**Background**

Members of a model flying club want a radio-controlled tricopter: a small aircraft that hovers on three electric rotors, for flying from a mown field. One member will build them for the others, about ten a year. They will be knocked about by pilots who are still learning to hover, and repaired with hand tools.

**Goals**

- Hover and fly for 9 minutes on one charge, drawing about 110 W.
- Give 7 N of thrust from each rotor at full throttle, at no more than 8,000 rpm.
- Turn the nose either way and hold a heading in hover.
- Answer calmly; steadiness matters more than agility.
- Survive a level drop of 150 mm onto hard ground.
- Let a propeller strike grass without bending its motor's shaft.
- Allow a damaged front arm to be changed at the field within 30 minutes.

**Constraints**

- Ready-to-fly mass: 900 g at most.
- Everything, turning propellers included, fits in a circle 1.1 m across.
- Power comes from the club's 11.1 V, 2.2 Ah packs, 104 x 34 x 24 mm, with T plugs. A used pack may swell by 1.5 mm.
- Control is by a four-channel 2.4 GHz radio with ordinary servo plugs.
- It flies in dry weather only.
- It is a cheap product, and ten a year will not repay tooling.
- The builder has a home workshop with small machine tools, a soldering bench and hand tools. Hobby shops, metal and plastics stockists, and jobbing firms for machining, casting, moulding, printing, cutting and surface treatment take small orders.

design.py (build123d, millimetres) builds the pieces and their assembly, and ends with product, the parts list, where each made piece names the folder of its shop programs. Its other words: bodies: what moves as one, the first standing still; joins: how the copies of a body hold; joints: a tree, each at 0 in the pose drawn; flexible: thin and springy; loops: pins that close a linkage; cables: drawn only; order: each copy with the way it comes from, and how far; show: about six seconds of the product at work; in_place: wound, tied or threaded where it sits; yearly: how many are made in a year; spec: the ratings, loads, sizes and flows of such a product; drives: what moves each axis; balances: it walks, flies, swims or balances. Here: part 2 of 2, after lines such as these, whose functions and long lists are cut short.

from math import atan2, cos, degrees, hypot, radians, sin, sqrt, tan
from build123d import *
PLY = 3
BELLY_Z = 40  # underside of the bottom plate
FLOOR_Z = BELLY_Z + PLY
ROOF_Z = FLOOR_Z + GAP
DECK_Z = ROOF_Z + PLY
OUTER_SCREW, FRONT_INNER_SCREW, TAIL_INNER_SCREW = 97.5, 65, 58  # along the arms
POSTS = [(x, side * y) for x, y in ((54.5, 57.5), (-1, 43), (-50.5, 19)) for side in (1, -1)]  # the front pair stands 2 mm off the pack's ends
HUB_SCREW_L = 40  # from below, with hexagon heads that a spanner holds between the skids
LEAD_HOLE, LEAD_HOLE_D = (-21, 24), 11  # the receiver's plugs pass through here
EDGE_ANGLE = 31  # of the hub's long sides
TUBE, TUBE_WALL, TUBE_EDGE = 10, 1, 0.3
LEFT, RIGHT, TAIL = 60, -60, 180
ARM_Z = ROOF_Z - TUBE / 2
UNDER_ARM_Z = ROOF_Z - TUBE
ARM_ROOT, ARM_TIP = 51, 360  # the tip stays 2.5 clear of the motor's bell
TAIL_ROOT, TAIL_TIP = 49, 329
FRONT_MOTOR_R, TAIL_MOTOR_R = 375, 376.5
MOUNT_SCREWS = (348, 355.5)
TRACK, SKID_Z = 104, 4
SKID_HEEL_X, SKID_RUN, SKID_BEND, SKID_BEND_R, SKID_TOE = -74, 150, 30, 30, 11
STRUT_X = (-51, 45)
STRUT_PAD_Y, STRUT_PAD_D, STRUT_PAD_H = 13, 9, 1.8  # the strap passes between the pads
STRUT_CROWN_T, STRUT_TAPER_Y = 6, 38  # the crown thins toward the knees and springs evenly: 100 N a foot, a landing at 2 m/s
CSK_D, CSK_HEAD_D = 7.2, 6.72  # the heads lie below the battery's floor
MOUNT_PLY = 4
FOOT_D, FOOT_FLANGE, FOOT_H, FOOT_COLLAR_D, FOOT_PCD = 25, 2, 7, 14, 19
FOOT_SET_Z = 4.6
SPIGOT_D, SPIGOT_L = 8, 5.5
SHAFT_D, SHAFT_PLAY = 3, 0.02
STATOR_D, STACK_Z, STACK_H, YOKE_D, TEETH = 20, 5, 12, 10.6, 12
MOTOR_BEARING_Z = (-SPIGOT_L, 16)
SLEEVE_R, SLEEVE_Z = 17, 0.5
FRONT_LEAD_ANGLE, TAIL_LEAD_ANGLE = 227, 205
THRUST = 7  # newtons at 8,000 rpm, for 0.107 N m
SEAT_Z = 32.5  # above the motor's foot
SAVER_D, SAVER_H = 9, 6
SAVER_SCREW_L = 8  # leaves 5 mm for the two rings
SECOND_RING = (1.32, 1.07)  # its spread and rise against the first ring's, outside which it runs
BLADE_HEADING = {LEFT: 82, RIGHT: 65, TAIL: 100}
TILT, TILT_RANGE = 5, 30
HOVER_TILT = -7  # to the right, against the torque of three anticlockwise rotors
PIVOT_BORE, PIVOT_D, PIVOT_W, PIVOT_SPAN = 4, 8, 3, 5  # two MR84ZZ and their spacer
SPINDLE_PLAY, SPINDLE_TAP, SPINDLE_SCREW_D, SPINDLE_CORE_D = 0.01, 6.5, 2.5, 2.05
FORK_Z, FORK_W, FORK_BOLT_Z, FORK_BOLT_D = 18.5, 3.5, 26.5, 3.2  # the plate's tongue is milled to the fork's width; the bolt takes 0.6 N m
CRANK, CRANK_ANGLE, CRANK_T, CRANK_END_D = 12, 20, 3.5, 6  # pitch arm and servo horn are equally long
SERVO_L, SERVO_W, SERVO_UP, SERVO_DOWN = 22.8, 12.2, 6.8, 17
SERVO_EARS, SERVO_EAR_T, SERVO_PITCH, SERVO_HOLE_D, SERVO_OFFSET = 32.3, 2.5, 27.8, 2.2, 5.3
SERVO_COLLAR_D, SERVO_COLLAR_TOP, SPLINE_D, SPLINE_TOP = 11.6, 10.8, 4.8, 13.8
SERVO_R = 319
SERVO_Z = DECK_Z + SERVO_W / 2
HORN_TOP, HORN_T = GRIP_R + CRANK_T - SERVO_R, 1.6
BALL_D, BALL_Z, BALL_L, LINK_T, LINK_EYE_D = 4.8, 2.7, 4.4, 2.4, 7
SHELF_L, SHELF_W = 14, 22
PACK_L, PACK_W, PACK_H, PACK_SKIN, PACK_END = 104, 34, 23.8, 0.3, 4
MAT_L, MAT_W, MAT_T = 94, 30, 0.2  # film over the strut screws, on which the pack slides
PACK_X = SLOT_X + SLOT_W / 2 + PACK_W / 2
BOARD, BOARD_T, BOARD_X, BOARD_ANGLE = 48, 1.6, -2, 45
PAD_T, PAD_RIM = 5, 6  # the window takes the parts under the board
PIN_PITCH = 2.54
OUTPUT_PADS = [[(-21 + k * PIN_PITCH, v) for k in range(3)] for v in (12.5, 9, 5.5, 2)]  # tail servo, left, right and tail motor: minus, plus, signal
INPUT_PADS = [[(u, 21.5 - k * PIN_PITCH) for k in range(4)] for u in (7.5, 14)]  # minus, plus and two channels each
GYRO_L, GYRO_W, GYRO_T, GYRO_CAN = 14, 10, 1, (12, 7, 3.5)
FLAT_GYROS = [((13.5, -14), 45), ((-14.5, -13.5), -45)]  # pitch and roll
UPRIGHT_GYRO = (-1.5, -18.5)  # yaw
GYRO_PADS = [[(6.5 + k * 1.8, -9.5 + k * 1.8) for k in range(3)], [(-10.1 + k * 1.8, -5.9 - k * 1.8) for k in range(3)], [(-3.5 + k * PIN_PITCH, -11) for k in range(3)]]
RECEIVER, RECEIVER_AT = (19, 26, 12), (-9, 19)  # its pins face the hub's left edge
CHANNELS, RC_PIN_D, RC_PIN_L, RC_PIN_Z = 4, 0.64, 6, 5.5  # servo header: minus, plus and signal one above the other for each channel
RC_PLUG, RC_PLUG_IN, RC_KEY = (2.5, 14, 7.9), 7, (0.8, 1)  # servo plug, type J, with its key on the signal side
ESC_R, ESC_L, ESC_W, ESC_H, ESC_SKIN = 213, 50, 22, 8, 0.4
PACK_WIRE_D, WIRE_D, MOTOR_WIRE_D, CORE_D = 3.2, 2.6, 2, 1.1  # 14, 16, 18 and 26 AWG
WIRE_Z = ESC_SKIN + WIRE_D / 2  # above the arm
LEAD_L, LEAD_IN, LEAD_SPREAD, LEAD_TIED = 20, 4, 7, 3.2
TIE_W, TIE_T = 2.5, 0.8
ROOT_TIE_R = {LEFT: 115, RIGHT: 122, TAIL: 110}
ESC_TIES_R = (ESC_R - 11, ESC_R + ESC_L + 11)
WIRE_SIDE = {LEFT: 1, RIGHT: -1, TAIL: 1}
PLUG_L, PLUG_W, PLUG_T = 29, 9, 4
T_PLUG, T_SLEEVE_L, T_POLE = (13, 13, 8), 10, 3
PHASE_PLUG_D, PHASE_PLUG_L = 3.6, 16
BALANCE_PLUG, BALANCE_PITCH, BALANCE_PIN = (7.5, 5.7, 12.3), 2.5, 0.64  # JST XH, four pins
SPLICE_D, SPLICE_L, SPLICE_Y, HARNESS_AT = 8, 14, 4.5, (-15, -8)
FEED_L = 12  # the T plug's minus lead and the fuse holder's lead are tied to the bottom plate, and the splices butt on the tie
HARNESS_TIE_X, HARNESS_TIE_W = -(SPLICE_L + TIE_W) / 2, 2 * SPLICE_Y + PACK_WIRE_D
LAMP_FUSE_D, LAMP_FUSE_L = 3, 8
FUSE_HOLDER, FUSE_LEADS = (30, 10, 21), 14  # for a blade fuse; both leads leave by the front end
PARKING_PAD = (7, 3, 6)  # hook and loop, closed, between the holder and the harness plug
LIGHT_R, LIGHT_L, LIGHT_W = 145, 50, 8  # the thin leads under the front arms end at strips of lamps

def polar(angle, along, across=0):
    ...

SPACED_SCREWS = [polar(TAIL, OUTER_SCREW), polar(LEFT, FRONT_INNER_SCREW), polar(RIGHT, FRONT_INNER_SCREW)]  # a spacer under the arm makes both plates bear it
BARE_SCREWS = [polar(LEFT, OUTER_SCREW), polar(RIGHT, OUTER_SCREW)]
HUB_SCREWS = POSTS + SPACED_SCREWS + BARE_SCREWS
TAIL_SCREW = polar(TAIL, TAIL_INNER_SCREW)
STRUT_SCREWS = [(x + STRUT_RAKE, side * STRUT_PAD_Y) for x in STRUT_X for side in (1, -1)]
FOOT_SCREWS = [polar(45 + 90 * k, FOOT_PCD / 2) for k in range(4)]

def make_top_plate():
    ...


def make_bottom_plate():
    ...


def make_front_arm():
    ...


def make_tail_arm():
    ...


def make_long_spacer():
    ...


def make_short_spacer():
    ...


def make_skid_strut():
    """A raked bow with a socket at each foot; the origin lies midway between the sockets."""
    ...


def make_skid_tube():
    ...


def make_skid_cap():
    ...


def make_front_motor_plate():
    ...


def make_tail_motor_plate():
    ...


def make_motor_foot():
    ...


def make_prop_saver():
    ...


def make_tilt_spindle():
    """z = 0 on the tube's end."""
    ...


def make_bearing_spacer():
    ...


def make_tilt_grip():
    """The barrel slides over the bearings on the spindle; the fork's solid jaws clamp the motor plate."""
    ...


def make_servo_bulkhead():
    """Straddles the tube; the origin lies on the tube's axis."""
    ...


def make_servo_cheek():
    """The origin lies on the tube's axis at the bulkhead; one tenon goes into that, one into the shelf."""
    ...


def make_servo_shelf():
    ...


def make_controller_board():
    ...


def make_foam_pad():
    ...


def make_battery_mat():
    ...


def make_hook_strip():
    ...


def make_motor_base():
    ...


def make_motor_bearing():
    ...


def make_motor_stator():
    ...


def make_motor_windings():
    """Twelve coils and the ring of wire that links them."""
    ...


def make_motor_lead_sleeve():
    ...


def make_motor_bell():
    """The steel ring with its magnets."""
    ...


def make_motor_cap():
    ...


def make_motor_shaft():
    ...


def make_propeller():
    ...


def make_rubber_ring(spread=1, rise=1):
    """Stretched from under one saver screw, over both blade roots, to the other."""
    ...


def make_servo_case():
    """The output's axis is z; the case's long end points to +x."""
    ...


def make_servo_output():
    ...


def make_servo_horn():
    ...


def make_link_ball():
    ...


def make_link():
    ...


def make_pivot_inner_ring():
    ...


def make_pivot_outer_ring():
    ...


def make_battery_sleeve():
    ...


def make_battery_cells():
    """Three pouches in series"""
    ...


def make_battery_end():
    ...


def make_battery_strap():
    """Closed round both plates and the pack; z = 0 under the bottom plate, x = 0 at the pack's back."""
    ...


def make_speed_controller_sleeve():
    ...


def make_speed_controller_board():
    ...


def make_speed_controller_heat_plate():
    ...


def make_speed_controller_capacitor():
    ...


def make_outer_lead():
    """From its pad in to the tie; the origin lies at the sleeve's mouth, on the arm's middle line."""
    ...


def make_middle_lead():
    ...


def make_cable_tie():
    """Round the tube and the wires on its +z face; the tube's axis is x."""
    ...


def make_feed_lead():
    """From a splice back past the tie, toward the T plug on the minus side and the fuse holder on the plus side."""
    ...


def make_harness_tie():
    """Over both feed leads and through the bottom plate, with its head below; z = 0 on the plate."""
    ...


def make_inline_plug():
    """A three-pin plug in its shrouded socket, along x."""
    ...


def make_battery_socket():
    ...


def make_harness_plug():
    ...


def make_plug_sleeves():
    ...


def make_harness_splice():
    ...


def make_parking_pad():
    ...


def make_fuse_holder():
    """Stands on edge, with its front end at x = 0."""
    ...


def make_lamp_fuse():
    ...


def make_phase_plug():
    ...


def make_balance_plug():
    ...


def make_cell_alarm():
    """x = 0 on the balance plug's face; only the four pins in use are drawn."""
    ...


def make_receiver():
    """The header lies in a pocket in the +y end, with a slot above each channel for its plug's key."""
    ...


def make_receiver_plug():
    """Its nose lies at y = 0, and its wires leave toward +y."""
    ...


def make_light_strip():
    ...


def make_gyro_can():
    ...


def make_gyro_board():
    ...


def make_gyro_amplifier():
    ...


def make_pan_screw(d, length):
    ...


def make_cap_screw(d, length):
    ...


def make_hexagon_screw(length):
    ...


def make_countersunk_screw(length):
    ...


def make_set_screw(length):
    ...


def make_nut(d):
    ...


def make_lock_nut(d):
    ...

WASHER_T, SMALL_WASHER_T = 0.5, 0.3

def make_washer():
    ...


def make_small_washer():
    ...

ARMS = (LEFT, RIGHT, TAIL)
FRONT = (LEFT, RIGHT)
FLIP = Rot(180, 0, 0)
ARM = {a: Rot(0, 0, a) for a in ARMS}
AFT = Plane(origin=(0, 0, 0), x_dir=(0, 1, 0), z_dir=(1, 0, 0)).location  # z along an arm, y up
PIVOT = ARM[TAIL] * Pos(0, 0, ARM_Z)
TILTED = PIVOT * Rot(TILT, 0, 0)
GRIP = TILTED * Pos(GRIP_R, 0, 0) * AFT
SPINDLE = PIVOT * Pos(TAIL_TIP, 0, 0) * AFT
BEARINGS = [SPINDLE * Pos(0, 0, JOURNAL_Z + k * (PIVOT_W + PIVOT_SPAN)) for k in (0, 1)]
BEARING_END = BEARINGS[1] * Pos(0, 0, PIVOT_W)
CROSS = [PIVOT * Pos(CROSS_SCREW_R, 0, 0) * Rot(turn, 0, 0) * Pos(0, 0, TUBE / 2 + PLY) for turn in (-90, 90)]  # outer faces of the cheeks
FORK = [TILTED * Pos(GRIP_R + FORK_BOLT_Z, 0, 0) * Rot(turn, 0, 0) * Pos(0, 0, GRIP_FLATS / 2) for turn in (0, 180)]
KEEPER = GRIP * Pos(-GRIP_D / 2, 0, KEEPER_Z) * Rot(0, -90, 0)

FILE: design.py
SERVO = ARM[TAIL] * Pos(SERVO_R, -SERVO_OFFSET, SERVO_Z) * AFT
EARS = [SERVO * Pos(SERVO_OFFSET + side * SERVO_PITCH / 2, 0, 0) for side in (1, -1)]
HORN = SERVO * Rot(0, 0, CRANK_ANGLE + TILT)
BALLS = [GRIP * Rot(0, 0, CRANK_ANGLE) * Pos(CRANK, 0, CRANK_T), HORN * Pos(CRANK, 0, HORN_TOP)]
LINK = BALLS[0] * Pos(0, 0, BALL_Z) * Rot(0, 0, degrees(atan2(SERVO_Z - ARM_Z, -SERVO_OFFSET)) - CRANK_ANGLE - TILT)
MOUNT = {a: ARM[a] * Pos(FRONT_MOTOR_R, 0, UNDER_ARM_Z) for a in FRONT} | {TAIL: TILTED * Pos(TAIL_MOTOR_R, 0, MOUNT_PLY - FORK_W / 2)}  # top of the motor plate
MOTOR = {a: MOUNT[a] * Pos(0, 0, FOOT_H) * Rot(0, 0, TAIL_LEAD_ANGLE if a == TAIL else FRONT_LEAD_ANGLE) for a in ARMS}
ROTOR = {a: MOUNT[a] * Pos(0, 0, FOOT_H) * Rot(0, 0, BLADE_HEADING[a] - a) for a in ARMS}
SEAT = {a: ROTOR[a] * Pos(0, 0, SEAT_Z) for a in ARMS}
SAVER_SCREWS = [SEAT[a] * Pos(0, 0, -SAVER_H / 2) * Rot(turn, 0, 0) * Pos(0, 0, (SHAFT_D - SHAFT_PLAY) / 2 + SAVER_SCREW_L) for a in ARMS for turn in (90, -90)]
FOOT_TOPS = [MOUNT[a] * Pos(x, y, FOOT_FLANGE) for a in ARMS for x, y in FOOT_SCREWS]
FOOT_UNDERS = [place * FLIP * Pos(0, 0, FOOT_FLANGE + MOUNT_PLY) for place in FOOT_TOPS]
MOUNT_TOPS = [ARM[a] * Pos(r, 0, ROOF_Z) for a in FRONT for r in MOUNT_SCREWS]
MOUNT_UNDERS = [place * FLIP * Pos(0, 0, TUBE + MOUNT_PLY) for place in MOUNT_TOPS]
DECK = [Pos(x, y, DECK_Z) for x, y in HUB_SCREWS + [TAIL_SCREW]]
BELLY = [Pos(x, y, BELLY_Z) * FLIP for x, y in HUB_SCREWS]
JAMS = [Pos(x, y, UNDER_ARM_Z) * FLIP for x, y in BARE_SCREWS]  # here a locked jam nut clamps the arm, and the screw's head only touches the bottom plate
ON_WASHER = Pos(0, 0, WASHER_T)
SKIDS = [Pos(SKID_HEEL_X, side * TRACK / 2, SKID_Z) for side in (1, -1)]
SKID_ENDS = [Rot(0, -90, 0), Pos(SKID_RUN, 0, SKID_BEND_R) * Rot(0, -SKID_BEND, 0) * Pos(SKID_TOE, 0, -SKID_BEND_R) * Rot(0, 90, 0)]
CAPS = [skid * end for skid in SKIDS for end in SKID_ENDS]
PACK = Pos(PACK_X, 0, FLOOR_Z + MAT_T + PACK_H / 2)
PAD = Pos(BOARD_X, 0, DECK_Z) * Rot(0, 0, BOARD_ANGLE)
BOARD_TOP = PAD * Pos(0, 0, PAD_T + BOARD_T)
GYROS = [BOARD_TOP * Pos(*at) * Rot(0, 0, turn) for at, turn in FLAT_GYROS] + [BOARD_TOP * Pos(*UPRIGHT_GYRO, GYRO_L / 2) * Rot(0, 0, 90) * Rot(0, 90, 0) * Pos(0, 0, -2)]
ESC = {a: ARM[a] * Pos(ESC_R, 0, ROOF_Z) for a in ARMS}
SUPPLY_LEADS = {a: ESC[a] * Pos(0, 0, WIRE_Z) * Rot(0, 0, 180) for a in ARMS}
PHASE_LEADS = {a: ESC[a] * Pos(ESC_L, 0, WIRE_Z) for a in ARMS}
TIES = [ARM[a] * Pos(r, 0, ARM_Z) * turn for a in ARMS for r, turn in
        ((ROOT_TIE_R[a], Rot(0, 0, 90 + 90 * WIRE_SIDE[a]) * Rot(90, 0, 0)), (ESC_TIES_R[0], Rot(0, 0, 180)), (ESC_TIES_R[1], Rot(0, 0, 180 * (a != RIGHT))))]
PLUGS = {LEFT: Pos(15.5, 42, 85) * Rot(0, 0, 105) * Rot(0, -14, 0), RIGHT: Pos(-8, -98, 55) * Rot(0, 0, 243) * Rot(0, 6, 0),
         TAIL: Pos(-50, -48.5, 53) * Rot(0, 0, 144), "servo": Pos(-132, 12, 67) * Rot(0, 0, 182) * FLIP}
BATTERY_SOCKET = Pos(-62, 78, 54) * Rot(0, 0, 140)
MAIN_FUSE = Pos(-75, 10.4, FLOOR_Z)  # between the tail tabs, beside the arm
HARNESS_PLUG = MAIN_FUSE * Pos(-11, FUSE_HOLDER[1] / 2 + PARKING_PAD[1] + T_PLUG[1] / 2, 7) * Rot(0, 0, 180)  # parked on the holder's side
PARKING = HARNESS_PLUG * Pos(PARKING_PAD[0] / 2, T_PLUG[1] / 2, 0)
HARNESS = Pos(*HARNESS_AT, FLOOR_Z)
SPLICES = [HARNESS * Pos(0, side * SPLICE_Y, SPLICE_D / 2) for side in (1, -1)]  # plus, minus
FEEDS = [place * Pos(-SPLICE_L / 2, 0, (PACK_WIRE_D - SPLICE_D) / 2) for place in SPLICES]
LAMP_FUSE = SPLICES[0] * Pos((SPLICE_L + LAMP_FUSE_L) / 2 + 3, 0, (LAMP_FUSE_D - SPLICE_D) / 2)
BALANCE = Pos(31.5, 4, 62.3) * Rot(0, 0, -90)
ALARM = BALANCE * Pos(BALANCE_PLUG[0] / 2, 0, 0)
RADIO = Pos(*RECEIVER_AT, FLOOR_Z) * Rot(0, 0, EDGE_ANGLE)
RC_PLUGS = [RADIO * Pos((k - (CHANNELS - 1) / 2) * PIN_PITCH, RECEIVER[1] / 2 - RC_PLUG_IN, RC_PIN_Z) for k in range(CHANNELS)]  # roll, pitch, throttle, yaw
PHASES, PHASE_PITCH = (-1, 0, 1), PHASE_PLUG_D + 0.8
PHASE_PLUGS = {(a, k): ARM[a] * Pos(305, -9.5, ROOF_Z + WIRE_Z + 1) * Rot(0, 0, -17) * Pos(0, k * PHASE_PITCH, 0) for a in FRONT for k in PHASES}
PHASE_PLUGS |= {(TAIL, k): ARM[TAIL] * Pos(311, -19.5, 75 + k * PHASE_PITCH) * Rot(0, 0, -20) for k in PHASES}  # beside the servo

if __name__ == "__main__":
    front_arm, long_spacer, strut, skid, skid_cap = make_front_arm(), make_long_spacer(), make_skid_strut(), make_skid_tube(), make_skid_cap()
    front_plate, foot, saver, cheek = make_front_motor_plate(), make_motor_foot(), make_prop_saver(), make_servo_cheek()
    base, bearing, stator, windings, lead_sleeve = make_motor_base(), make_motor_bearing(), make_motor_stator(), make_motor_windings(), make_motor_lead_sleeve()
    bell, motor_cap, shaft, propeller, ring = make_motor_bell(), make_motor_cap(), make_motor_shaft(), make_propeller(), make_rubber_ring()
    second_ring = make_rubber_ring(*SECOND_RING)
    esc_sleeve, esc_board = make_speed_controller_sleeve(), make_speed_controller_board()
    esc_plate, esc_capacitor = make_speed_controller_heat_plate(), make_speed_controller_capacitor()
    outer_lead, middle_lead, tie, plug, plug_sleeves = make_outer_lead(), make_middle_lead(), make_cable_tie(), make_inline_plug(), make_plug_sleeves()
    inner_ring, outer_ring, ball, pack_end = make_pivot_inner_ring(), make_pivot_outer_ring(), make_link_ball(), make_battery_end()
    gyro_can, gyro_board, gyro_chip, splice, light = make_gyro_can(), make_gyro_board(), make_gyro_amplifier(), make_harness_splice(), make_light_strip()
    cross_screw, arm_screw, foot_screw = (make_pan_screw(*size) for size in ((3, 22), (3, 20), (2, 10)))
    hub_screw, strut_screw, set_screw, saver_screw = make_hexagon_screw(HUB_SCREW_L), make_countersunk_screw(16), make_set_screw(3), make_cap_screw(2, SAVER_SCREW_L)
    servo_screw, phase_plug, receiver_plug = make_pan_screw(2, 10), make_phase_plug(), make_receiver_plug()
    short_spacer, feed_lead = make_short_spacer(), make_feed_lead()
    lock_nut, jam_nut, small_nut, washer, small_washer = make_lock_nut(3), make_nut(3), make_lock_nut(2), make_washer(), make_small_washer()
    assembly = Compound(children=[
        Pos(0, 0, BELLY_Z) * make_bottom_plate(),  # Bottom plate-1
        Pos(0, 0, ROOF_Z) * make_top_plate(),  # Top plate-1
        *[ARM[a] * Pos(ARM_ROOT, 0, ARM_Z) * front_arm for a in FRONT],  # Front arm
        PIVOT * Pos(TAIL_ROOT, 0, 0) * make_tail_arm(),  # Tail arm-1
        *[Pos(x, y, FLOOR_Z) * long_spacer for x, y in POSTS],  # Long spacer
        *[Pos(x, y, FLOOR_Z) * short_spacer for x, y in SPACED_SCREWS],  # Short spacer
        *[place * ON_WASHER * hub_screw for place in BELLY],  # Hub screw
        *[place * washer for place in DECK + MOUNT_UNDERS + CROSS + BELLY + JAMS],  # Washer
        Pos(*TAIL_SCREW, UNDER_ARM_Z) * FLIP * arm_screw,  # Arm screw
        *[place * ON_WASHER * jam_nut for place in JAMS],  # Jam nut, thread lock
        *[place * ON_WASHER * lock_nut for place in DECK + MOUNT_UNDERS + CROSS[1:]],  # Lock nut
        FORK[1] * lock_nut,  # Lock nut
        *[Pos(x, y, BELLY_Z - STRUT_PAD_H - STRUT_CROWN_T) * FLIP * lock_nut for x, y in STRUT_SCREWS],  # Lock nut
        *[Pos(x, 0, SKID_Z) * strut for x in STRUT_X],  # Skid strut
        *[place * skid for place in SKIDS],  # Skid tube
        *[place * skid_cap for place in CAPS],  # Skid cap
        *[Pos(x, y, FLOOR_Z - (CSK_D - CSK_HEAD_D) / 2) * strut_screw for x, y in STRUT_SCREWS],  # Strut screw
        *[MOUNT[a] * Pos(0, 0, -MOUNT_PLY) * front_plate for a in FRONT],  # Front motor plate
        *[place * arm_screw for place in MOUNT_TOPS],  # Arm screw
        CROSS[0] * ON_WASHER * cross_screw,  # Cross screw-1
        MOUNT[TAIL] * Pos(0, 0, -MOUNT_PLY) * make_tail_motor_plate(),  # Tail motor plate-1
        *[MOUNT[a] * foot for a in ARMS],  # Motor foot
        *[place * foot_screw for place in FOOT_TOPS],  # Foot screw
        *[place * small_washer for place in FOOT_UNDERS],  # Small washer
        *[place * Pos(0, 0, SMALL_WASHER_T) * small_nut for place in FOOT_UNDERS],  # Small nut
        *[place * FLIP * Pos(0, 0, PLY) * Rot(0, 0, 30) * small_nut for place in EARS],  # Small nut
        BALLS[1] * FLIP * Pos(0, 0, HORN_T) * small_nut,  # Small nut
        *[MOUNT[a] * Pos(0, SPIGOT_D / 2 + 2.99, FOOT_SET_Z) * Rot(-90, 0, 0) * set_screw for a in ARMS],  # Set screw, thread lock
        *[MOTOR[a] * base for a in ARMS],  # Motor base
        *[MOTOR[a] * Pos(0, 0, z) * bearing for a in ARMS for z in MOTOR_BEARING_Z],  # Motor bearing
        *[MOTOR[a] * stator for a in ARMS],  # Motor stator
        *[MOTOR[a] * windings for a in ARMS],  # Motor windings
        *[MOTOR[a] * lead_sleeve for a in ARMS],  # Motor lead sleeve
        *[ROTOR[a] * bell for a in ARMS],  # Motor bell
        *[ROTOR[a] * motor_cap for a in ARMS],  # Motor cap
        *[ROTOR[a] * shaft for a in ARMS],  # Motor shaft
        *[SEAT[a] * saver for a in ARMS],  # Prop saver
        *[place * saver_screw for place in SAVER_SCREWS],  # Saver screw, thread lock
        *[SEAT[a] * propeller for a in ARMS],  # Propeller
        *[SEAT[a] * ring for a in ARMS],  # Rubber ring
        *[SEAT[a] * second_ring for a in ARMS],  # Second ring
        SPINDLE * make_tilt_spindle(),  # Tilt spindle-1
        *[place * inner_ring for place in BEARINGS],  # Pivot bearing inner ring
        *[place * outer_ring for place in BEARINGS],  # Pivot bearing outer ring
        BEARINGS[0] * Pos(0, 0, PIVOT_W) * make_bearing_spacer(),  # Bearing spacer-1
        BEARING_END * make_pan_screw(SPINDLE_SCREW_D, 6),  # Spindle screw, thread lock-1
        GRIP * make_tilt_grip(),  # Tilt grip-1
        KEEPER * make_cap_screw(2, 3),  # Keeper screw, thread lock-1
        FORK[0] * make_cap_screw(3, 16),  # Fork bolt-1
        PIVOT * Pos(SERVO_R - PLY, 0, 0) * AFT * make_servo_bulkhead(),  # Servo bulkhead-1
        *[PIVOT * Pos(SERVO_R - PLY, y, 0) * Rot(90, 0, 0) * cheek for y in (TUBE / 2 + PLY, -TUBE / 2)],  # Servo cheek
        ARM[TAIL] * Pos(SERVO_R - PLY - SHELF_L / 2, 0, ROOF_Z) * make_servo_shelf(),  # Servo shelf-1
        SERVO * make_servo_case(),  # Servo case-1
        HORN * make_servo_output(),  # Servo output-1
        HORN * make_servo_horn(),  # Servo horn-1
        *[place * Pos(0, 0, SERVO_EAR_T) * servo_screw for place in EARS],  # Servo screw
        *[place * ball for place in BALLS],  # Link ball
        BALLS[0] * Pos(0, 0, BALL_L) * make_cap_screw(2, 8),  # Ball screw, thread lock-1
        BALLS[1] * Pos(0, 0, BALL_L) * servo_screw,  # Servo screw
        LINK * make_link(),  # Link-1
        Pos(PACK_X, 0, FLOOR_Z) * make_battery_mat(),  # Battery mat-1
        PACK * make_battery_sleeve(),  # Battery sleeve-1
        PACK * make_battery_cells(),  # Battery cells-1
        *[PACK * Rot(0, 0, turn) * pack_end for turn in (0, 180)],  # Battery end
        PACK * Pos(PACK_W / 2, 0, 0) * Rot(0, 90, 0) * make_hook_strip(),  # Hook strip-1
        Pos(PACK_X - PACK_W / 2, 0, BELLY_Z) * make_battery_strap(),  # Battery strap-1
        BATTERY_SOCKET * make_battery_socket(),  # Battery socket-1
        HARNESS_PLUG * make_harness_plug(),  # Harness plug-1
        *[place * plug_sleeves for place in (BATTERY_SOCKET, HARNESS_PLUG)],  # Plug sleeves
        *[place * splice for place in SPLICES],  # Harness splice
        FEEDS[0] * feed_lead,  # Plus feed lead-1
        FEEDS[1] * feed_lead,  # Minus feed lead-1
        HARNESS * Pos(HARNESS_TIE_X, 0, 0) * make_harness_tie(),  # Harness tie-1
        LAMP_FUSE * make_lamp_fuse(),  # Lamp fuse-1
        MAIN_FUSE * make_fuse_holder(),  # Fuse holder-1
        PARKING * make_parking_pad(),  # Parking pad-1
        BALANCE * make_balance_plug(),  # Balance plug-1
        ALARM * make_cell_alarm(),  # Cell alarm-1
        PAD * make_foam_pad(),  # Foam pad-1
        PAD * Pos(0, 0, PAD_T) * make_controller_board(),  # Controller board-1
        *[place * gyro_can for place in GYROS],  # Gyro can
        *[place * gyro_board for place in GYROS],  # Gyro board
        *[place * gyro_chip for place in GYROS],  # Gyro amplifier
        RADIO * make_receiver(),  # Receiver-1
        *[place * receiver_plug for place in RC_PLUGS],  # Receiver plug
        *[ESC[a] * esc_sleeve for a in ARMS],  # Speed controller sleeve
        *[ESC[a] * esc_board for a in ARMS],  # Speed controller board
        *[ESC[a] * esc_plate for a in ARMS],  # Speed controller heat plate
        *[ESC[a] * esc_capacitor for a in ARMS],  # Speed controller capacitor
        *[SUPPLY_LEADS[a] * outer_lead for a in ARMS],  # Plus lead
        *[SUPPLY_LEADS[a] * FLIP * outer_lead for a in ARMS],  # Minus lead
        *[PHASE_LEADS[a] * Rot(turn, 0, 0) * outer_lead for a in ARMS for turn in (0, 180)],  # Outer phase lead
        *[PHASE_LEADS[a] * middle_lead for a in ARMS],  # Middle phase lead
        *[place * phase_plug for place in PHASE_PLUGS.values()],  # Phase plug
        *[place * tie for place in TIES],  # Cable tie
        *[place * plug for place in PLUGS.values()],  # Inline plug
        *[ARM[a] * Pos(LIGHT_R + LIGHT_L / 2, 0, UNDER_ARM_Z) * light for a in FRONT],  # Light strip
    ])


# ---------------------------------------------------------------- wiring

COLOURS = {"black": "#18181a", "red": "#d8301e", "white": "#f0f0ee", "blue": "#3c78e0", "yellow": "#e6d050", "orange": "#ee8a30", "brown": "#8a4020", "grey": "#a8a8a8"}


def spot(place, x=0, y=0, z=0):
    return (place * Pos(x, y, z)).position


def way(place, x=0, y=0, z=0):
    return (spot(place, x, y, z) - spot(place)).normalized()


def xyz(v):
    return [round(c, 3) for c in Vector(v)]


def cable(d, colour, points, first=None, last=None, last_on="frame"):
    """A wire through points; first and last are its directions at the ends."""
    p = [Vector(q) for q in points]
    steps = [b - a for a, b in zip(p, p[1:])]
    ways = [first or steps[0], *(a.normalized() * b.length + b.normalized() * a.length for a, b in zip(steps, steps[1:])), last or steps[-1]]
    bodies = ["frame"] * (len(p) - 1) + [last_on]
    return {"d": d, "finish": COLOURS[colour] + " plastic", "through": [[b, xyz(q), xyz(Vector(w).normalized())] for b, q, w in zip(bodies, p, ways)]}


def flat_lead(colours, starts, middle, ends, first, last):
    """Cores side by side along the middle points; a point may name the way across."""
    line = [sum(starts, Vector()) / len(starts), *(Vector(q[:3]) for q in middle), sum(ends, Vector()) / len(ends)]
    across, rows = (starts[-1] - starts[0]).normalized(), []
    for before, here, after, given in zip(line, line[1:], line[2:], middle):
        along = (after - before).normalized()
        side = Vector(given[3]) if len(given) > 3 else along.cross(Vector(0, 0, 1)) if abs(along.Z) < 0.8 else across - along * along.dot(across)
        across = side.normalized() * (1 if side.dot(across) > 0 else -1)
        rows.append([here + across * (k - (len(colours) - 1) / 2) * CORE_D for k in range(len(colours))])
    if across.dot(ends[-1] - ends[0]) < 0:
        ends = ends[::-1]
    return [cable(CORE_D, colour, [starts[k], *(row[k] for row in rows), ends[k]], first, last) for k, colour in enumerate(colours)]


def plug_pins(name, end):
    return [spot(PLUGS[name], end * PLUG_L / 2, k * 2) for k in (-1, 0, 1)]


def on_arm(a, r, across, z):
    return spot(ARM[a], r, across, z)


SKY, WIRE_TOP = Vector(0, 0, 1), ROOF_Z + WIRE_Z
BESIDE = TUBE / 2 + WIRE_Z
SIGNAL, SERVO_COLOURS = ("black", "red", "white"), ("brown", "red", "orange")
BOARD_TO_PLUG = {
    "servo": [(-27, -6, 85), (-38, -2, 86), (-53, 7, 82), (-70, 17, 76), (-89, 19, 71), (-106, 16, 68)],
    LEFT: [(-19, -12, 87), (-11, -25, 89), (0, -35, 87), (14, -33, 83), (30, -21, 79), (37, -5, 77), (30, 12, 78), (22.5, 19.5, 79.5)],
    RIGHT: [(-15, -14, 88), (-6, -21, 93), (8, -42, 89), (17, -61, 80), (15, -70, 70), (7, -76, 59)],
    TAIL: [(-19, -18, 87.5), (-15, -33, 90), (-9, -50, 85), (-1, -67, 75), (0, -78, 63), (-8, -81, 55), (-19, -75, 53), (-29, -65, 53)]}
PLUG_TO_ARM = {
    LEFT: [(10, 66, 90.5), (15, 75, 89), (25, 81, 81), (34, 87, 70), (43, 92, 64.5, SKY)],
    RIGHT: [(-14, -118, 52), (-6, -123, 51), (3, -119, 53), (13, -111, 56), (30, -104, 61), (41, -97, 63.5, SKY)],
    TAIL: [(-72, -31, 54), (-86, -18, 58), (-98, -9, 62.5, SKY)]}


def signal_leads():
    leads = []
    for name, pads in zip(("servo", *ARMS), OUTPUT_PADS):
        leads += flat_lead(SIGNAL, [spot(BOARD_TOP, *pad) for pad in pads], BOARD_TO_PLUG[name], plug_pins(name, -1), SKY, way(PLUGS[name], 1))
    for a in ARMS:
        s, r, flat = WIRE_SIDE[a], ROOT_TIE_R[a], way(ARM[a], 0, 1)
        run = [(*on_arm(a, x, s * BESIDE, ARM_Z), SKY) for x in (r - 3, r + 4)] + [(*on_arm(a, 148, s * 7.5, ROOF_Z + 1), SKY + flat * -s)]
        low = -CORE_D / 2 if a == TAIL else 0  # under the servo's lead
        run += [(*on_arm(a, x, y, WIRE_TOP + z), flat) for x, y, z in ((172, s * 3, 0.8), (ESC_TIES_R[0] - 6, 0, low), (ESC_TIES_R[0] + 3, 0, low))]
        ends = [on_arm(a, ESC_R + 2, k * CORE_D, WIRE_TOP + 0.6) for k in (-1, 0, 1)]
        leads += flat_lead(SIGNAL, plug_pins(a, 1), PLUG_TO_ARM[a] + run, ends, way(PLUGS[a], 1), way(ARM[a], 1))
    # The tie inboard of the speed controller holds the servo's lead too, and keeps its slack out of the tail propeller.
    tied = [xyz(on_arm(TAIL, ESC_TIES_R[0] + k * TIE_W, 0, WIRE_TOP + CORE_D / 2)) for k in (-1, 1)]
    to_servo = [(-168, 9, 70.5), (-183, 3, 74), (-192, 0, 73), *tied, (-211, 0, 76.5), (-219, 0, 82), (-246, 0, 79),
                (-268, -3, 76), (-282, -8, 77), (-294, -17, 78, SKY), (-301, -19, 78, SKY)]
    ends = [spot(SERVO, SERVO_OFFSET + SERVO_L / 2, k * CORE_D, 6 - SERVO_DOWN) for k in (-1, 0, 1)]
    leads += flat_lead(SERVO_COLOURS, plug_pins("servo", 1), to_servo, ends, way(PLUGS["servo"], 1), way(SERVO, -1))
    for k, pads in enumerate(INPUT_PADS):
        x, y, across, edge = LEAD_HOLE[0], LEAD_HOLE[1] + 2 * k - 1, (1, 0, 0), way(RADIO, 1)
        top = spot(BOARD_TOP, pads[0][0] - 0.5, pads[1][1] + 3, 9)
        full, single = RC_PLUGS[2 * k:2 * k + 2]  # minus, plus and a signal in one plug, the next signal alone in another
        run = [(*top, way(BOARD_TOP, 0, 1, -1)), (x + 0.3, y, DECK_Z + 13, (1, 0, -0.6)), (x, y, DECK_Z + 2, across), (x, y, ROOF_Z - 2, across),
               (*spot(full, 1 - 2 * k, RC_PLUG[1] + 1, 11 + k), edge), (*spot(full, 1, RC_PLUG[1] + 7, 5.5), edge)]
        ends = [spot(full, 0, RC_PLUG[1], n * PIN_PITCH) for n in (-1, 0, 1)] + [spot(single, 0, RC_PLUG[1], PIN_PITCH)]
        leads += flat_lead(("black", "red", "white", "yellow"), [spot(BOARD_TOP, *pad) for pad in pads], run, ends, SKY, way(RADIO, 0, -1))
    return leads


def gyro_wires():
    """Supply, ground and rate stand in this order along the edge of each module"""
    wires = []
    for n, (gyro, pads) in enumerate(zip(GYROS, GYRO_PADS)):
        for k, pad in enumerate(pads):
            edge = spot(gyro, (k - 1) * PIN_PITCH, GYRO_W / 2, GYRO_CAN[2] + GYRO_T / 2)
            wires.append(cable(0.4, "grey", [spot(BOARD_TOP, *pad), edge], SKY, way(gyro, 0, -1) if n < 2 else way(BOARD_TOP, 0, -1)))
    return wires


def power_wires():
    """The wires to the left arm run overhead, and leave the floor free for the pack's lead and its socket."""
    wires = []
    for colour, splice, feed, k in (("red", SPLICES[0], FEEDS[0], 1), ("black", SPLICES[1], FEEDS[1], -1)):
        socket_pole, plug_pole = spot(BATTERY_SOCKET, -T_SLEEVE_L, k * T_POLE), spot(HARNESS_PLUG, -T_SLEEVE_L, -k * T_POLE)
        nose = lambda y, z=1.5: spot(splice, SPLICE_L / 2, y, z)
        from_pack = [(PACK_X - PACK_W / 2, 38 - 2 * k, 48), (24, 41 - 2 * k, 48), (2, 54 - 2 * k, 49), (-30, 62 - 2 * k, 52), socket_pole]
        wires.append(cable(PACK_WIRE_D, colour, from_pack, (-1, 0, 0), way(BATTERY_SOCKET, 1)))
        if k > 0:  # into the fuse holder above, and out below
            fuse = [spot(MAIN_FUSE, 0, 0, FUSE_HOLDER[2] / 2 + side * FUSE_LEADS / 2) for side in (1, -1)]
            wires.append(cable(PACK_WIRE_D, colour, [plug_pole, (-64, 19.5, 55.5), fuse[0]], way(HARNESS_PLUG, -1), (-1, 0, 0)))
            wires.append(cable(PACK_WIRE_D, colour, [fuse[1], (-56, 4, 46), spot(feed, -FEED_L)], (1, 0, 0), (1, 0, 0)))
        else:  # over the plus lead
            wires.append(cable(PACK_WIRE_D, colour, [plug_pole, (-59, 9, 51.5), (-48, -6.5, 48), spot(feed, -FEED_L)], way(HARNESS_PLUG, -1), (1, 0, 0)))
        if k > 0:
            wires.append(cable(CORE_D, colour, [nose(0, (LAMP_FUSE_D - SPLICE_D) / 2), spot(LAMP_FUSE, -LAMP_FUSE_L / 2)]))
        for a in ARMS:
            s, r = WIRE_SIDE[a], ROOT_TIE_R[a]
            z = ARM_Z + k * s * LEAD_TIED
            start = {TAIL: [spot(splice, -SPLICE_L / 2, 0, 1.8), (-50, -9 + 2 * k, 53 + k), (-80, -10, 56 + 2 * k)],
                     LEFT: [nose(1.5), (7 - 2 * k, -5 + 3 * k, 55 + 2 * k), (14 - k, 12, 60 + 2 * k), on_arm(a, 45, 9, z), on_arm(a, 70, 8, z)],
                     RIGHT: [nose(-1.5), (4 + 3 * k, -17 + 4 * k, 50 - k), on_arm(a, 42, -9, 57 - 2 * k), on_arm(a, 70, -8, z - 1)]}[a]
            run = [on_arm(a, r - 6, s * BESIDE, z), on_arm(a, r + 5, s * BESIDE, z), on_arm(a, 146, s * (BESIDE + 0.8 - k * s), ROOF_Z + 2.5 if k * s > 0 else ARM_Z + 1),
                   on_arm(a, 172, -k * LEAD_TIED + s * 2.5, WIRE_TOP + 1)]
            wires.append(cable(WIRE_D, colour, [*start, *run, spot(SUPPLY_LEADS[a], LEAD_L - LEAD_IN, k * LEAD_TIED)], (-1 if a == TAIL else 1, 0, 0), way(ARM[a], 1)))
        for a in FRONT:
            s, y = WIRE_SIDE[a], 0.6 * k
            start = spot(LAMP_FUSE, LAMP_FUSE_L / 2) if k > 0 else nose(0, -2.5)
            run = [(14 - k, s * 6 - 8, 46.5), on_arm(a, 30, -s * 6 + y, 54), on_arm(a, 48, s * 2 + y, 57), on_arm(a, FRONT_INNER_SCREW, s * 5.5 + y, 56.5),
                   on_arm(a, 80, -s * 1.5 + y, 53), on_arm(a, OUTER_SCREW, -s * 6 + y, 51), on_arm(a, 124, -s * 4 + y, 53)]
            wires.append(cable(CORE_D, "red" if k > 0 else "orange", [start, *run, on_arm(a, LIGHT_R, 2 * k, UNDER_ARM_Z - 0.7)], (1, 0, 0), way(ARM[a], 1)))
    return wires


def phase_wires():
    wires = []
    for a in ARMS:
        for k, colour in zip(PHASES, ("blue", "red", "black")):
            plug, heading = PHASE_PLUGS[a, k], way(PHASE_PLUGS[a, k], 1)
            start, end = spot(PHASE_LEADS[a], LEAD_L - LEAD_IN, k * LEAD_TIED), spot(MOTOR[a], SLEEVE_R, -k * MOTOR_WIRE_D, SLEEVE_Z)
            bow = on_arm(a, 341, -24 + k * 1.5, 75 + k * 2) if a == TAIL else on_arm(a, 344, -20 + k * MOTOR_WIRE_D, ROOF_Z)  # the tail's has slack for the tilt
            wires.append(cable(WIRE_D, "black", [start, spot(plug, -PHASE_PLUG_L / 2)], way(ARM[a], 1), heading))
            wires.append(cable(MOTOR_WIRE_D, colour, [spot(plug, PHASE_PLUG_L / 2), bow, end], heading, way(MOTOR[a], -1), "tail mount" if a == TAIL else "frame"))
    return wires


def balance_lead():
    starts = [Vector(PACK_X - PACK_W / 2, 34, 60.5 + (n - 1.5) * CORE_D) for n in range(4)]
    ends = [spot(BALANCE, -BALANCE_PLUG[0] / 2, 0, (n - 1.5) * BALANCE_PITCH) for n in range(4)]
    return flat_lead(("black", "blue", "yellow", "red"), starts, [(32, 27, 60.5, SKY), (31.5, 17, 61.5, SKY)], ends, (-1, 0, 0), way(BALANCE, 1))


def aerial():
    return [cable(CORE_D, "grey", [spot(RADIO, -RECEIVER[0] / 2 - x, 7, RECEIVER[2] - 2) for x in (0, 31)])]  # a quarter wave


# ---------------------------------------------------------------- the product

def copies(name, *numbers):
    return [f"{name}-{n}" for n in numbers]


def span(name, first, last):
    return copies(name, *range(first, last + 1))


def made(name, material, finish, **more):
    return {name: {"folder": name.lower().replace(" ", "_"), "material": material, "finish": finish, **more}}


def unit(sold_as, *parts):
    return {name: {"bought": sold_as, "material": material, "finish": finish, "grams": grams} for name, material, finish, grams in parts}


def thread(d, pitch, start, end):
    return {"male": False, "d": d, "pitch": pitch, "from": list(start), "to": list(end)}


def put(names, direction=None, travel=0):
    return {"put": names} | ({"from": xyz(direction), "travel": travel} if direction is not None else {})


def motor_fixed(n):
    return [f"Motor {part}-{n}" for part in ("base", "stator", "windings", "lead sleeve")] + copies("Motor bearing", 2 * n - 1, 2 * n)


def motor_turning(n):
    return [f"Motor {part}-{n}" for part in ("bell", "cap", "shaft")]


def rotor(n):
    return motor_turning(n) + [f"Prop saver-{n}", f"Propeller-{n}", f"Rubber ring-{n}", f"Second ring-{n}"] + copies("Saver screw, thread lock", 2 * n - 1, 2 * n)


def foot_steps(n, a, plate):
    up, four = way(MOUNT[a], z=1), (4 * n - 3, 4 * n)
    return [put([plate]), put([f"Motor foot-{n}"], up, 10), put(span("Foot screw", *four), up, 15), put(span("Small washer", *four), -up, 8), put(span("Small nut", *four), -up, 8)]


def motor_steps(n, a):
    up = way(MOUNT[a], z=1)
    return [put(motor_fixed(n) + motor_turning(n), up, 15), put([f"Set screw, thread lock-{n}"], way(MOUNT[a], y=1), 12)]


def propeller_steps(n, a):
    up = way(MOUNT[a], z=1)
    return [put([f"Prop saver-{n}"], up, 20), *[put([f"Saver screw, thread lock-{k}"], way(SAVER_SCREWS[k - 1], z=1), 8) for k in (2 * n - 1, 2 * n)],
            put([f"Propeller-{n}"], up, 15), *[{"put": [f"{ring}-{n}"], "in_place": "wound"} for ring in ("Rubber ring", "Second ring")]]  # stretched on by hand


def speed_controller(n):
    leads = [f"{lead} lead-{n}" for lead in ("Plus", "Minus", "Middle phase")] + copies("Outer phase lead", 2 * n - 1, 2 * n)
    return [f"Speed controller {part}-{n}" for part in ("sleeve", "board", "heat plate", "capacitor")] + leads


def gyro(n):
    return [f"Gyro {part}-{n}" for part in ("can", "board", "amplifier")]


NUMBERED = list(enumerate(ARMS, 1))
ABOVE, BELOW, AHEAD, ASTERN, PORT, STARBOARD = (0, 0, 1), (0, 0, -1), (1, 0, 0), (-1, 0, 0), (0, 1, 0), (0, -1, 0)
ROTOR_NAME = {LEFT: "left rotor", RIGHT: "right rotor", TAIL: "tail rotor"}
BATTERY = ["Battery sleeve-1", "Battery cells-1", *span("Battery end", 1, 2)]
CRANK_AT = polar(CRANK_ANGLE, CRANK)
TILT_TRAVEL = [-TILT_RANGE - TILT, TILT_RANGE - TILT]  # the controller's limits; horn and pitch arm stay parallel

product = {
    "name": "Homebuilt tricopter drone",
    "yearly": 10,
    "balances": True,
    "pieces": {
        **made("Top plate", "plywood", "maple"), **made("Bottom plate", "plywood", "maple"),
        **made("Front motor plate", "plywood", "maple"), **made("Tail motor plate", "plywood", "maple"),
        **made("Servo bulkhead", "plywood", "maple"), **made("Servo cheek", "plywood", "maple"), **made("Servo shelf", "plywood", "maple"),
        **made("Front arm", "aluminium 6063-T6", "anodised aluminium"), **made("Tail arm", "aluminium 6063-T6", "anodised aluminium"),
        **made("Long spacer", "acetal (POM)", "white plastic"), **made("Short spacer", "acetal (POM)", "white plastic"),
        **made("Skid strut", "PA12", "black plastic"), **made("Skid cap", "PA12", "black plastic"),
        **made("Skid tube", "aluminium 6061-T6", "black anodised"),

        **made("Motor foot", "aluminium 6061-T6", "aluminium", threads=[thread(3, 0.5, (0, SPIGOT_D / 2, FOOT_SET_Z), (0, FOOT_COLLAR_D / 2, FOOT_SET_Z))]),
        **made("Prop saver", "aluminium 6061-T6", "aluminium", threads=[thread(2, 0.4, (0, -SAVER_D / 2, -SAVER_H / 2), (0, SAVER_D / 2, -SAVER_H / 2))]),
        **made("Tilt spindle", "alloy steel 42CrMo4", "zinc steel"), **made("Bearing spacer", "brass C360", "brass"),
        **made("Tilt grip", "aluminium 6061-T6", "#2c3590 anodised"),
        **made("Controller board", "FR4", "green"), **made("Foam pad", "foam", "#2a2a2a foam"), **made("Hook strip", "fabric", "black fabric"),
        **made("Battery mat", "PET", "clear"),
        **unit("brushless outrunner motor 2012, 1000 KV, 11.1 V 12 A, shaft 3",
               ("Motor base", "aluminium", "aluminium", 2.5), ("Motor bearing", "steel", "steel", 0.3), ("Motor stator", "silicon steel", "dark grey steel", 11),
               ("Motor windings", "copper", "copper", 9.5), ("Motor lead sleeve", "polyolefin", "dark grey plastic", 0.6), ("Motor bell", "steel", "chrome", 14),
               ("Motor cap", "aluminium", "black anodised", 2.2), ("Motor shaft", "steel", "steel", 2.5)),
        **unit("multirotor propeller 9 x 4.7, glass-filled, for 11,000 rpm, anticlockwise", ("Propeller", "PA6-GF30", "#17191c plastic", 8)),
        "Rubber ring": {"bought": "prop saver O-ring 9.3 x 2.4, 70 Shore A, drawn stretched", "material": "rubber EPDM", "finish": "black rubber", "grams": 0.2},
        "Second ring": {"bought": "prop saver O-ring 11.3 x 2.4, 70 Shore A, drawn stretched", "material": "rubber EPDM", "finish": "black rubber", "grams": 0.2},
        **unit("hobby servo micro 13 g, metal gears, potentiometer, 0.18 N m",
               ("Servo case", "PA6-GF30", "black plastic", 12.5), ("Servo output", "brass", "brass", 0.7), ("Servo horn", "acetal (POM)", "black plastic", 0.4)),
        **unit("double ball link M2 with captive balls 4.8", ("Link", "PA6", "black plastic", 0.3), ("Link ball", "steel", "chrome", 0.3)),
        **unit("ball bearing MR84ZZ 4 x 8 x 3", ("Pivot bearing inner ring", "steel", "steel", 0.2), ("Pivot bearing outer ring", "steel", "steel", 0.4)),
        **unit("lithium polymer battery pack 3S 11.1 V 2.2 Ah 25C",
               ("Battery sleeve", "PVC", "#1450dc plastic", 4), ("Battery cells", "lithium polymer pouch", "aluminium", 170), ("Battery end", "PET", "white plastic", 4)),
        "Battery strap": {"bought": "hook-and-loop battery strap 15 x 200", "material": "fabric", "finish": "#4a5060 fabric", "grams": 2, "flexible": True},
        **unit("T plug pair 50 A with shrink sleeves",
               ("Battery socket", "PA6", "#c02838 plastic", 3), ("Harness plug", "PA6", "#c02838 plastic", 2), ("Plug sleeves", "polyolefin", "black plastic", 1)),
        # Every joint that he solders, here, at the plugs and on the controller, takes lead-free SAC305 (Sn96.5 Ag3 Cu0.5) with a rosin core
        **unit("splice of tinned copper wire 14 AWG, lead-free solder SAC305, in shrink sleeve", ("Harness splice", "copper", "black plastic", 3),
               ("Plus feed lead", "copper", "red plastic", 0.35), ("Minus feed lead", "copper", "black plastic", 0.35)),
        **unit("resettable fuse 0.5 A 16 V, in shrink sleeve", ("Lamp fuse", "polyolefin", "black plastic", 0.1)),
        **unit("in-line blade fuse holder 40 A, with 40 A fuse", ("Fuse holder", "PA6", "black plastic", 10)),
        **unit("self-adhesive hook-and-loop tape, both halves", ("Parking pad", "fabric", "black fabric", 0.1)),
        **unit("balance plug JST XH, 4 pins", ("Balance plug", "PA6", "white plastic", 0.5)),
        **unit("cell-voltage alarm with buzzer, 1 to 8 cells, 40 x 25 x 11", ("Cell alarm", "ABS", "black plastic", 9)),
        **unit("bullet plug and socket 2 mm, 20 A, in shrink sleeve", ("Phase plug", "brass", "black plastic", 0.5)),
        **unit("servo plug, type J, keyed, 3 pins, 2.54 mm, 3 A", ("Receiver plug", "PA6", "black plastic", 0.4)),
        **unit("piezo gyro module, one axis, ENC-03, 5 V",
               ("Gyro can", "steel", "#b08a60 metal", 0.4), ("Gyro board", "FR4", "#1e7a46 plastic", 0.3), ("Gyro amplifier", "epoxy", "black plastic", 0.05)),
        **unit("radio control receiver 2.4 GHz, 4 channels, 5 V", ("Receiver", "ABS", "black plastic", 9)),
        **unit("brushless speed controller 18 A, 11.1 V, with low-voltage cut-off and 5 V 2 A regulator",
               ("Speed controller sleeve", "PVC", "#b41414 plastic", 1.5), ("Speed controller board", "FR4", "#1e7a46 plastic", 6),
               ("Speed controller heat plate", "aluminium", "aluminium", 2.2), ("Speed controller capacitor", "aluminium", "black plastic", 1.3),
               ("Plus lead", "copper", "red plastic", 0.4), ("Minus lead", "copper", "black plastic", 0.4),
               ("Outer phase lead", "copper", "black plastic", 0.4), ("Middle phase lead", "copper", "black plastic", 0.4)),
        **unit("servo plug and socket, 3 pins, 2.54 mm, 3 A", ("Inline plug", "PA6", "#1c1e22 plastic", 1.5)),
        **unit("self-adhesive LED strip 12 V 0.25 W, 50 long", ("Light strip", "polyimide", "white plastic", 0.6)),
        **{name: {"bought": "cable tie 2.5 x 100, nylon, 80 N", "material": "pa66", "finish": "black plastic", "grams": 0.2, "flexible": True} for name in ("Cable tie", "Harness tie")},
        **{name: {"bought": size, "finish": "zinc steel"} for name, size in {
            "Hub screw": f"ISO4017 M3x{HUB_SCREW_L}", "Arm screw": "ISO7045 M3x20", "Cross screw": "ISO7045 M3x22", "Strut screw": "ISO10642 M3x16",
            "Foot screw": "ISO7045 M2x10", "Servo screw": "ISO7045 M2x10", "Saver screw, thread lock": "ISO4762 M2x8", "Ball screw, thread lock": "ISO4762 M2x8",
            "Spindle screw, thread lock": "ISO7045 M2.5x6", "Keeper screw, thread lock": "ISO4762 M2x3", "Fork bolt": "ISO4762 M3x16", "Set screw, thread lock": "ISO4026 M3x3",
            "Lock nut": "ISO10511 M3", "Jam nut, thread lock": "ISO4032 M3", "Small nut": "ISO10511 M2", "Washer": "ISO7089 M3", "Small washer": "ISO7089 M2"}.items()},
    },
    "bodies": {
        "frame": ["Bottom plate-1"],
        "left rotor": rotor(1), "right rotor": rotor(2), "tail rotor": rotor(3),
        "tail mount": ["Tilt grip-1", *span("Pivot bearing outer ring", 1, 2), "Tail motor plate-1", "Fork bolt-1", "Lock nut-18", "Motor foot-3", "Set screw, thread lock-3",
                       *span("Foot screw", 9, 12), *span("Small washer", 9, 12), *span("Small nut", 9, 12), *motor_fixed(3), "Link ball-1", "Ball screw, thread lock-1",
                       "Keeper screw, thread lock-1"],
        "horn": ["Servo output-1", "Servo horn-1", "Link ball-2", "Servo screw-3", "Small nut-15"],
        "link": ["Link-1"],
    },
    "joins": [
        *[[tube, strut, "glue"] for tube in span("Skid tube", 1, 2) for strut in span("Skid strut", 1, 2)],
        *[[f"Skid cap-{n}", f"Skid tube-{(n + 1) // 2}", "glue"] for n in range(1, 5)],
        *[[cheek, other, "glue"] for cheek in span("Servo cheek", 1, 2) for other in ("Servo bulkhead-1", "Servo shelf-1")],
        ["Servo shelf-1", "Servo bulkhead-1", "glue"],
        ["Tilt spindle-1", "Tail arm-1", "glue"],  # epoxy takes up the tube's play; the cross screw holds it too
        *[[ring, "Tilt grip-1", "glue"] for ring in span("Pivot bearing outer ring", 1, 2)],  # retaining compound
        ["Tail motor plate-1", "Tilt grip-1", "clamp"],
        ["Foam pad-1", "Top plate-1", "glue"], ["Controller board-1", "Foam pad-1", "glue"], ["Receiver-1", "Bottom plate-1", "glue"], ["Fuse holder-1", "Bottom plate-1", "glue"],
        *[["Parking pad-1", held, "glue"] for held in ("Fuse holder-1", "Harness plug-1")],  # its two halves peel apart
        *[[plug, "Receiver-1", "press"] for plug in span("Receiver plug", 1, CHANNELS)],  # held by the friction of their contacts
        ["Cell alarm-1", "Balance plug-1", "press"],  # likewise
        ["Gyro can-1", "Controller board-1", "glue"], ["Gyro can-2", "Controller board-1", "glue"], ["Gyro board-3", "Controller board-1", "glue"],  # hot glue
        ["Hook strip-1", "Battery sleeve-1", "glue"], ["Battery mat-1", "Bottom plate-1", "glue"],
        *[["Battery strap-1", held, "tie"] for held in ("Bottom plate-1", "Top plate-1", "Battery sleeve-1")],  # its loops catch the pack's hook strip and its own end: it is not knotted
        *[[f"Cable tie-{3 * k + n}", arm, "tie"] for k, arm in enumerate(("Front arm-1", "Front arm-2", "Tail arm-1")) for n in (1, 2, 3)],
        *[[f"Cable tie-{3 * n - 1}", f"Plus lead-{n}", "tie"] for n in (1, 2, 3)],
        *[[f"Cable tie-{3 * n}", f"Outer phase lead-{2 * n}", "tie"] for n in (1, 2, 3)],
        *[["Harness tie-1", held, "tie"] for held in ("Plus feed lead-1", "Minus feed lead-1", "Bottom plate-1")],
        *[[f"Light strip-{n}", f"Front arm-{n}", "glue"] for n in (1, 2)],
    ],
    "joints": [
        {"name": "tail tilt", "type": "hinge", "on": "frame", "moves": "tail mount", "at": xyz(spot(BEARINGS[0], z=PIVOT_W)), "axis": ASTERN, "range": TILT_TRAVEL},
        {"name": "servo", "type": "hinge", "on": "frame", "moves": "horn", "at": xyz(spot(SERVO, z=SERVO_COLLAR_TOP)), "axis": ASTERN, "range": TILT_TRAVEL},
        {"name": "link", "type": "hinge", "on": "horn", "moves": "link", "at": xyz(spot(BALLS[1], z=BALL_Z)), "axis": ASTERN, "range": [-end for end in reversed(TILT_TRAVEL)]},
        *[{"name": ROTOR_NAME[a], "type": "hinge", "on": "tail mount" if a == TAIL else "frame", "moves": ROTOR_NAME[a],
           "at": xyz(spot(MOTOR[a], z=STACK_Z)), "axis": list(way(MOTOR[a], z=1))} for a in ARMS],
    ],
    "loops": [{"between": ["link", "tail mount"], "type": "ball", "at": xyz(spot(BALLS[0], z=BALL_Z)), "axis": ASTERN}],
    "drives": [
        *[{"joint": ROTOR_NAME[a], "by": [f"Motor stator-{n}", f"Motor bell-{n}"], "rated": 0.08, "peak": 0.11, "speed": 48000} for n, a in NUMBERED],
        {"joint": "tail tilt", "by": ["Servo case-1", "Servo output-1"], "rated": 0.06, "peak": 0.18, "speed": 500},
    ],
    # Rails: 11.1 V from the pack (55 A at most) through the T plug, the only hard stop, and a 40 A fuse in the plus lead to two splices; from there 12 A at most
    #   to each speed controller (18 A) on 16 AWG, and through a 0.5 A fuse 20 mA to each light strip. 5 V, 2 A from the left speed controller's
    #   regulator, by its signal lead, to the controller, and on to the receiver (40 mA), the three gyros (15 mA) and the servo (0.8 A stalled).
    #   The controller's outputs end at 92% throttle, so that a full pack (12 V under load) drives a motor to 8,000 rpm and 12 A and no further.
    # Pack: it has no protection board, and is charged outside, through its balance plug. The transmitter's timer calls the landing after
    #   9 minutes (17 of its 24 Wh); the speed controllers are set to their lowest, soft cut-off, which only saves the pack.
    #   The alarm on the balance plug sounds at 3.5 V a cell.
    # Motors: each has three phase wires with bullet plugs from the speed controller on its arm, which senses the rotor by the windings; outputs
    #   1, 2 and 3 command the left, right and tail one. The servo, with its own potentiometer and driver, hangs on output 4.
    # Inputs: roll, pitch, throttle and yaw come from the receiver by four servo plugs on two four-core leads; each gyro has three wires to the board.
    # Arming: the controller starts the motors only after a stick command, and stops them on a second one or when the signal is lost.
    "cables": power_wires() + phase_wires() + signal_leads() + gyro_wires() + balance_lead() + aerial(),
    "order": [
        put(["Bottom plate-1"]), put(span("Washer", 19, 27), BELOW, 10), put(span("Hub screw", 1, 9), BELOW, 45), put(span("Long spacer", 1, 6) + span("Short spacer", 1, 3), ABOVE, 45),
        {"group": "landing gear", "steps": [put(["Skid tube-1"]), put(["Skid strut-2"], ASTERN, 140), put(["Skid strut-1"], ASTERN, 40), put(["Skid tube-2"], AHEAD, 140),
                                            *[put([f"Skid cap-{n}"], way(cap, z=1), 10) for n, cap in enumerate(CAPS, 1)]]},
        put(["@landing gear"], BELOW, 20), put(span("Strut screw", 1, 4), ABOVE, 40), put(span("Lock nut", 19, 22), BELOW, 10),
        put(["Receiver-1", "Battery mat-1"], ABOVE, 35), put([*span("Harness splice", 1, 2), "Plus feed lead-1", "Minus feed lead-1", "Lamp fuse-1", "Fuse holder-1"], ABOVE, 35),
        {"put": ["Harness tie-1"], "in_place": "tied"}, put(["Parking pad-1"], PORT, 10), put(["Harness plug-1", "Plug sleeves-2"], PORT, 20), put(span("Front arm", 1, 2), ABOVE, 25),
        {"group": "deck", "steps": [put(["Top plate-1"]), put(["Tail arm-1"], BELOW, 10), put(["Arm screw-1"], BELOW, 20), put(["Washer-12"], ABOVE, 10), put(["Lock nut-12"], ABOVE, 10)]},
        put(["@deck"], ABOVE, 30), put(span("Washer", 1, 9), ABOVE, 15), put(span("Lock nut", 1, 9), ABOVE, 15),
        # The spacers have set the gap; each bare screw is now driven up through its jam nut, which a spanner holds under the arm.
        *[put([f"{name}-{first + k}"], way(ARM[a], 1), 15) for k, a in enumerate(FRONT) for name, first in (("Washer", 30), ("Jam nut, thread lock", 1))],
        put(span("Washer", 28, 29), BELOW, 10), put(span("Hub screw", 10, 11), BELOW, 45), put(span("Washer", 10, 11), ABOVE, 15), put(span("Lock nut", 10, 11), ABOVE, 15),
        *[step for n, a in NUMBERED[:2] for step in (
            {"group": f"mount {n}", "steps": foot_steps(n, a, f"Front motor plate-{n}")}, put([f"@mount {n}"], BELOW, 15),
            put(copies("Arm screw", 2 * n, 1 + 2 * n), ABOVE, 25), put(copies("Washer", 11 + 2 * n, 12 + 2 * n), BELOW, 10),
            put(copies("Lock nut", 11 + 2 * n, 12 + 2 * n), BELOW, 10), *motor_steps(n, a))],
        {"group": "servo mount", "steps": [put(["Servo bulkhead-1"]), put(span("Servo cheek", 1, 2), AHEAD, 8), put(["Servo shelf-1"], ABOVE, 20),
                                           put(["Servo case-1", "Servo output-1", "Servo horn-1"], ABOVE, 20),
                                           put(span("Servo screw", 1, 2), ASTERN, 20), put(span("Small nut", 13, 14), AHEAD, 20)]},
        put(["Tilt spindle-1"], ASTERN, 35), put(["@servo mount"], ABOVE, 20),
        put(["Washer-17"], STARBOARD, 10), put(["Cross screw-1"], STARBOARD, 30), put(["Washer-18"], PORT, 15), put(["Lock nut-17"], PORT, 15),
        put(["Pivot bearing inner ring-1", "Pivot bearing outer ring-1"], ASTERN, 15), put(["Bearing spacer-1"], ASTERN, 15),
        put(["Pivot bearing inner ring-2", "Pivot bearing outer ring-2"], ASTERN, 15), put(["Spindle screw, thread lock-1"], ASTERN, 15),
        put(["Tilt grip-1"], ASTERN, 20), put(["Keeper screw, thread lock-1"], way(KEEPER, z=1), 10),
        put(["Link-1", *span("Link ball", 1, 2)], ASTERN, 35), put(["Ball screw, thread lock-1", "Servo screw-3"], ASTERN, 30), {"put": ["Small nut-15"], "path": [[4.2, 0, 0], [0, 0, 15]]},
        {"group": "mount 3", "steps": foot_steps(3, TAIL, "Tail motor plate-1")}, put(["@mount 3"], ASTERN, 25),
        put(["Fork bolt-1"], way(FORK[0], z=1), 20), put(["Lock nut-18"], way(FORK[1], z=1), 10), *motor_steps(3, TAIL),
        *[put(speed_controller(n), ABOVE, 15) for n in (1, 2, 3)], put(span("Phase plug", 1, 6), ABOVE, 15), put(span("Phase plug", 7, 9), PORT, 15), put(span("Light strip", 1, 2), BELOW, 10),
        {"put": span("Cable tie", 1, 9), "in_place": "tied"},
        {"group": "controller", "steps": [put(["Controller board-1"]), *[put(gyro(n), ABOVE, 20) for n in (1, 2, 3)], put(["Foam pad-1"], BELOW, 10)]},
        put(["@controller"], ABOVE, 15), put(span("Inline plug", 1, 4), ABOVE, 30), *[put([plug], way(RADIO, y=1), 20) for plug in span("Receiver plug", 1, CHANNELS)],
        {"group": "battery", "steps": [put(BATTERY), put(["Hook strip-1"], AHEAD, 10)]},
        # The pack's socket goes in ahead of it, by the bay's mouth and under the left arm's root.
        {"put": ["Battery socket-1", "Plug sleeves-1"], "path": [[54, -12, -5], [38, -32, 0], [60, 0, 0]]},
        {"group": "alarm", "steps": [put(["Balance plug-1"]), put(["Cell alarm-1"], STARBOARD, 10)]}, put(["@alarm"], AHEAD, 50), put(["@battery"], AHEAD, 40), {"put": ["Battery strap-1"], "in_place": "threaded"},
        *[step for n, a in NUMBERED for step in propeller_steps(n, a)],
    ],
    "show": [
        {"move": {name: turned for name in ROTOR_NAME.values()} | {"tail tilt": tilt - TILT}, "seconds": 1.5, "steady": True}
        for turned, tilt in ((720, HOVER_TILT), (2160, -TILT_RANGE), (3600, TILT_RANGE), (5040, HOVER_TILT))],
    "spec": {"grams": 800, "volts": 11.1, "watts": 110, "run_hours": 0.15, "rpm": 8000,
             "loads": [{"on": f"Motor foot-{n}", "newtons": THRUST, "way": list(way(MOUNT[a], z=1))} for n, a in NUMBERED]},
}
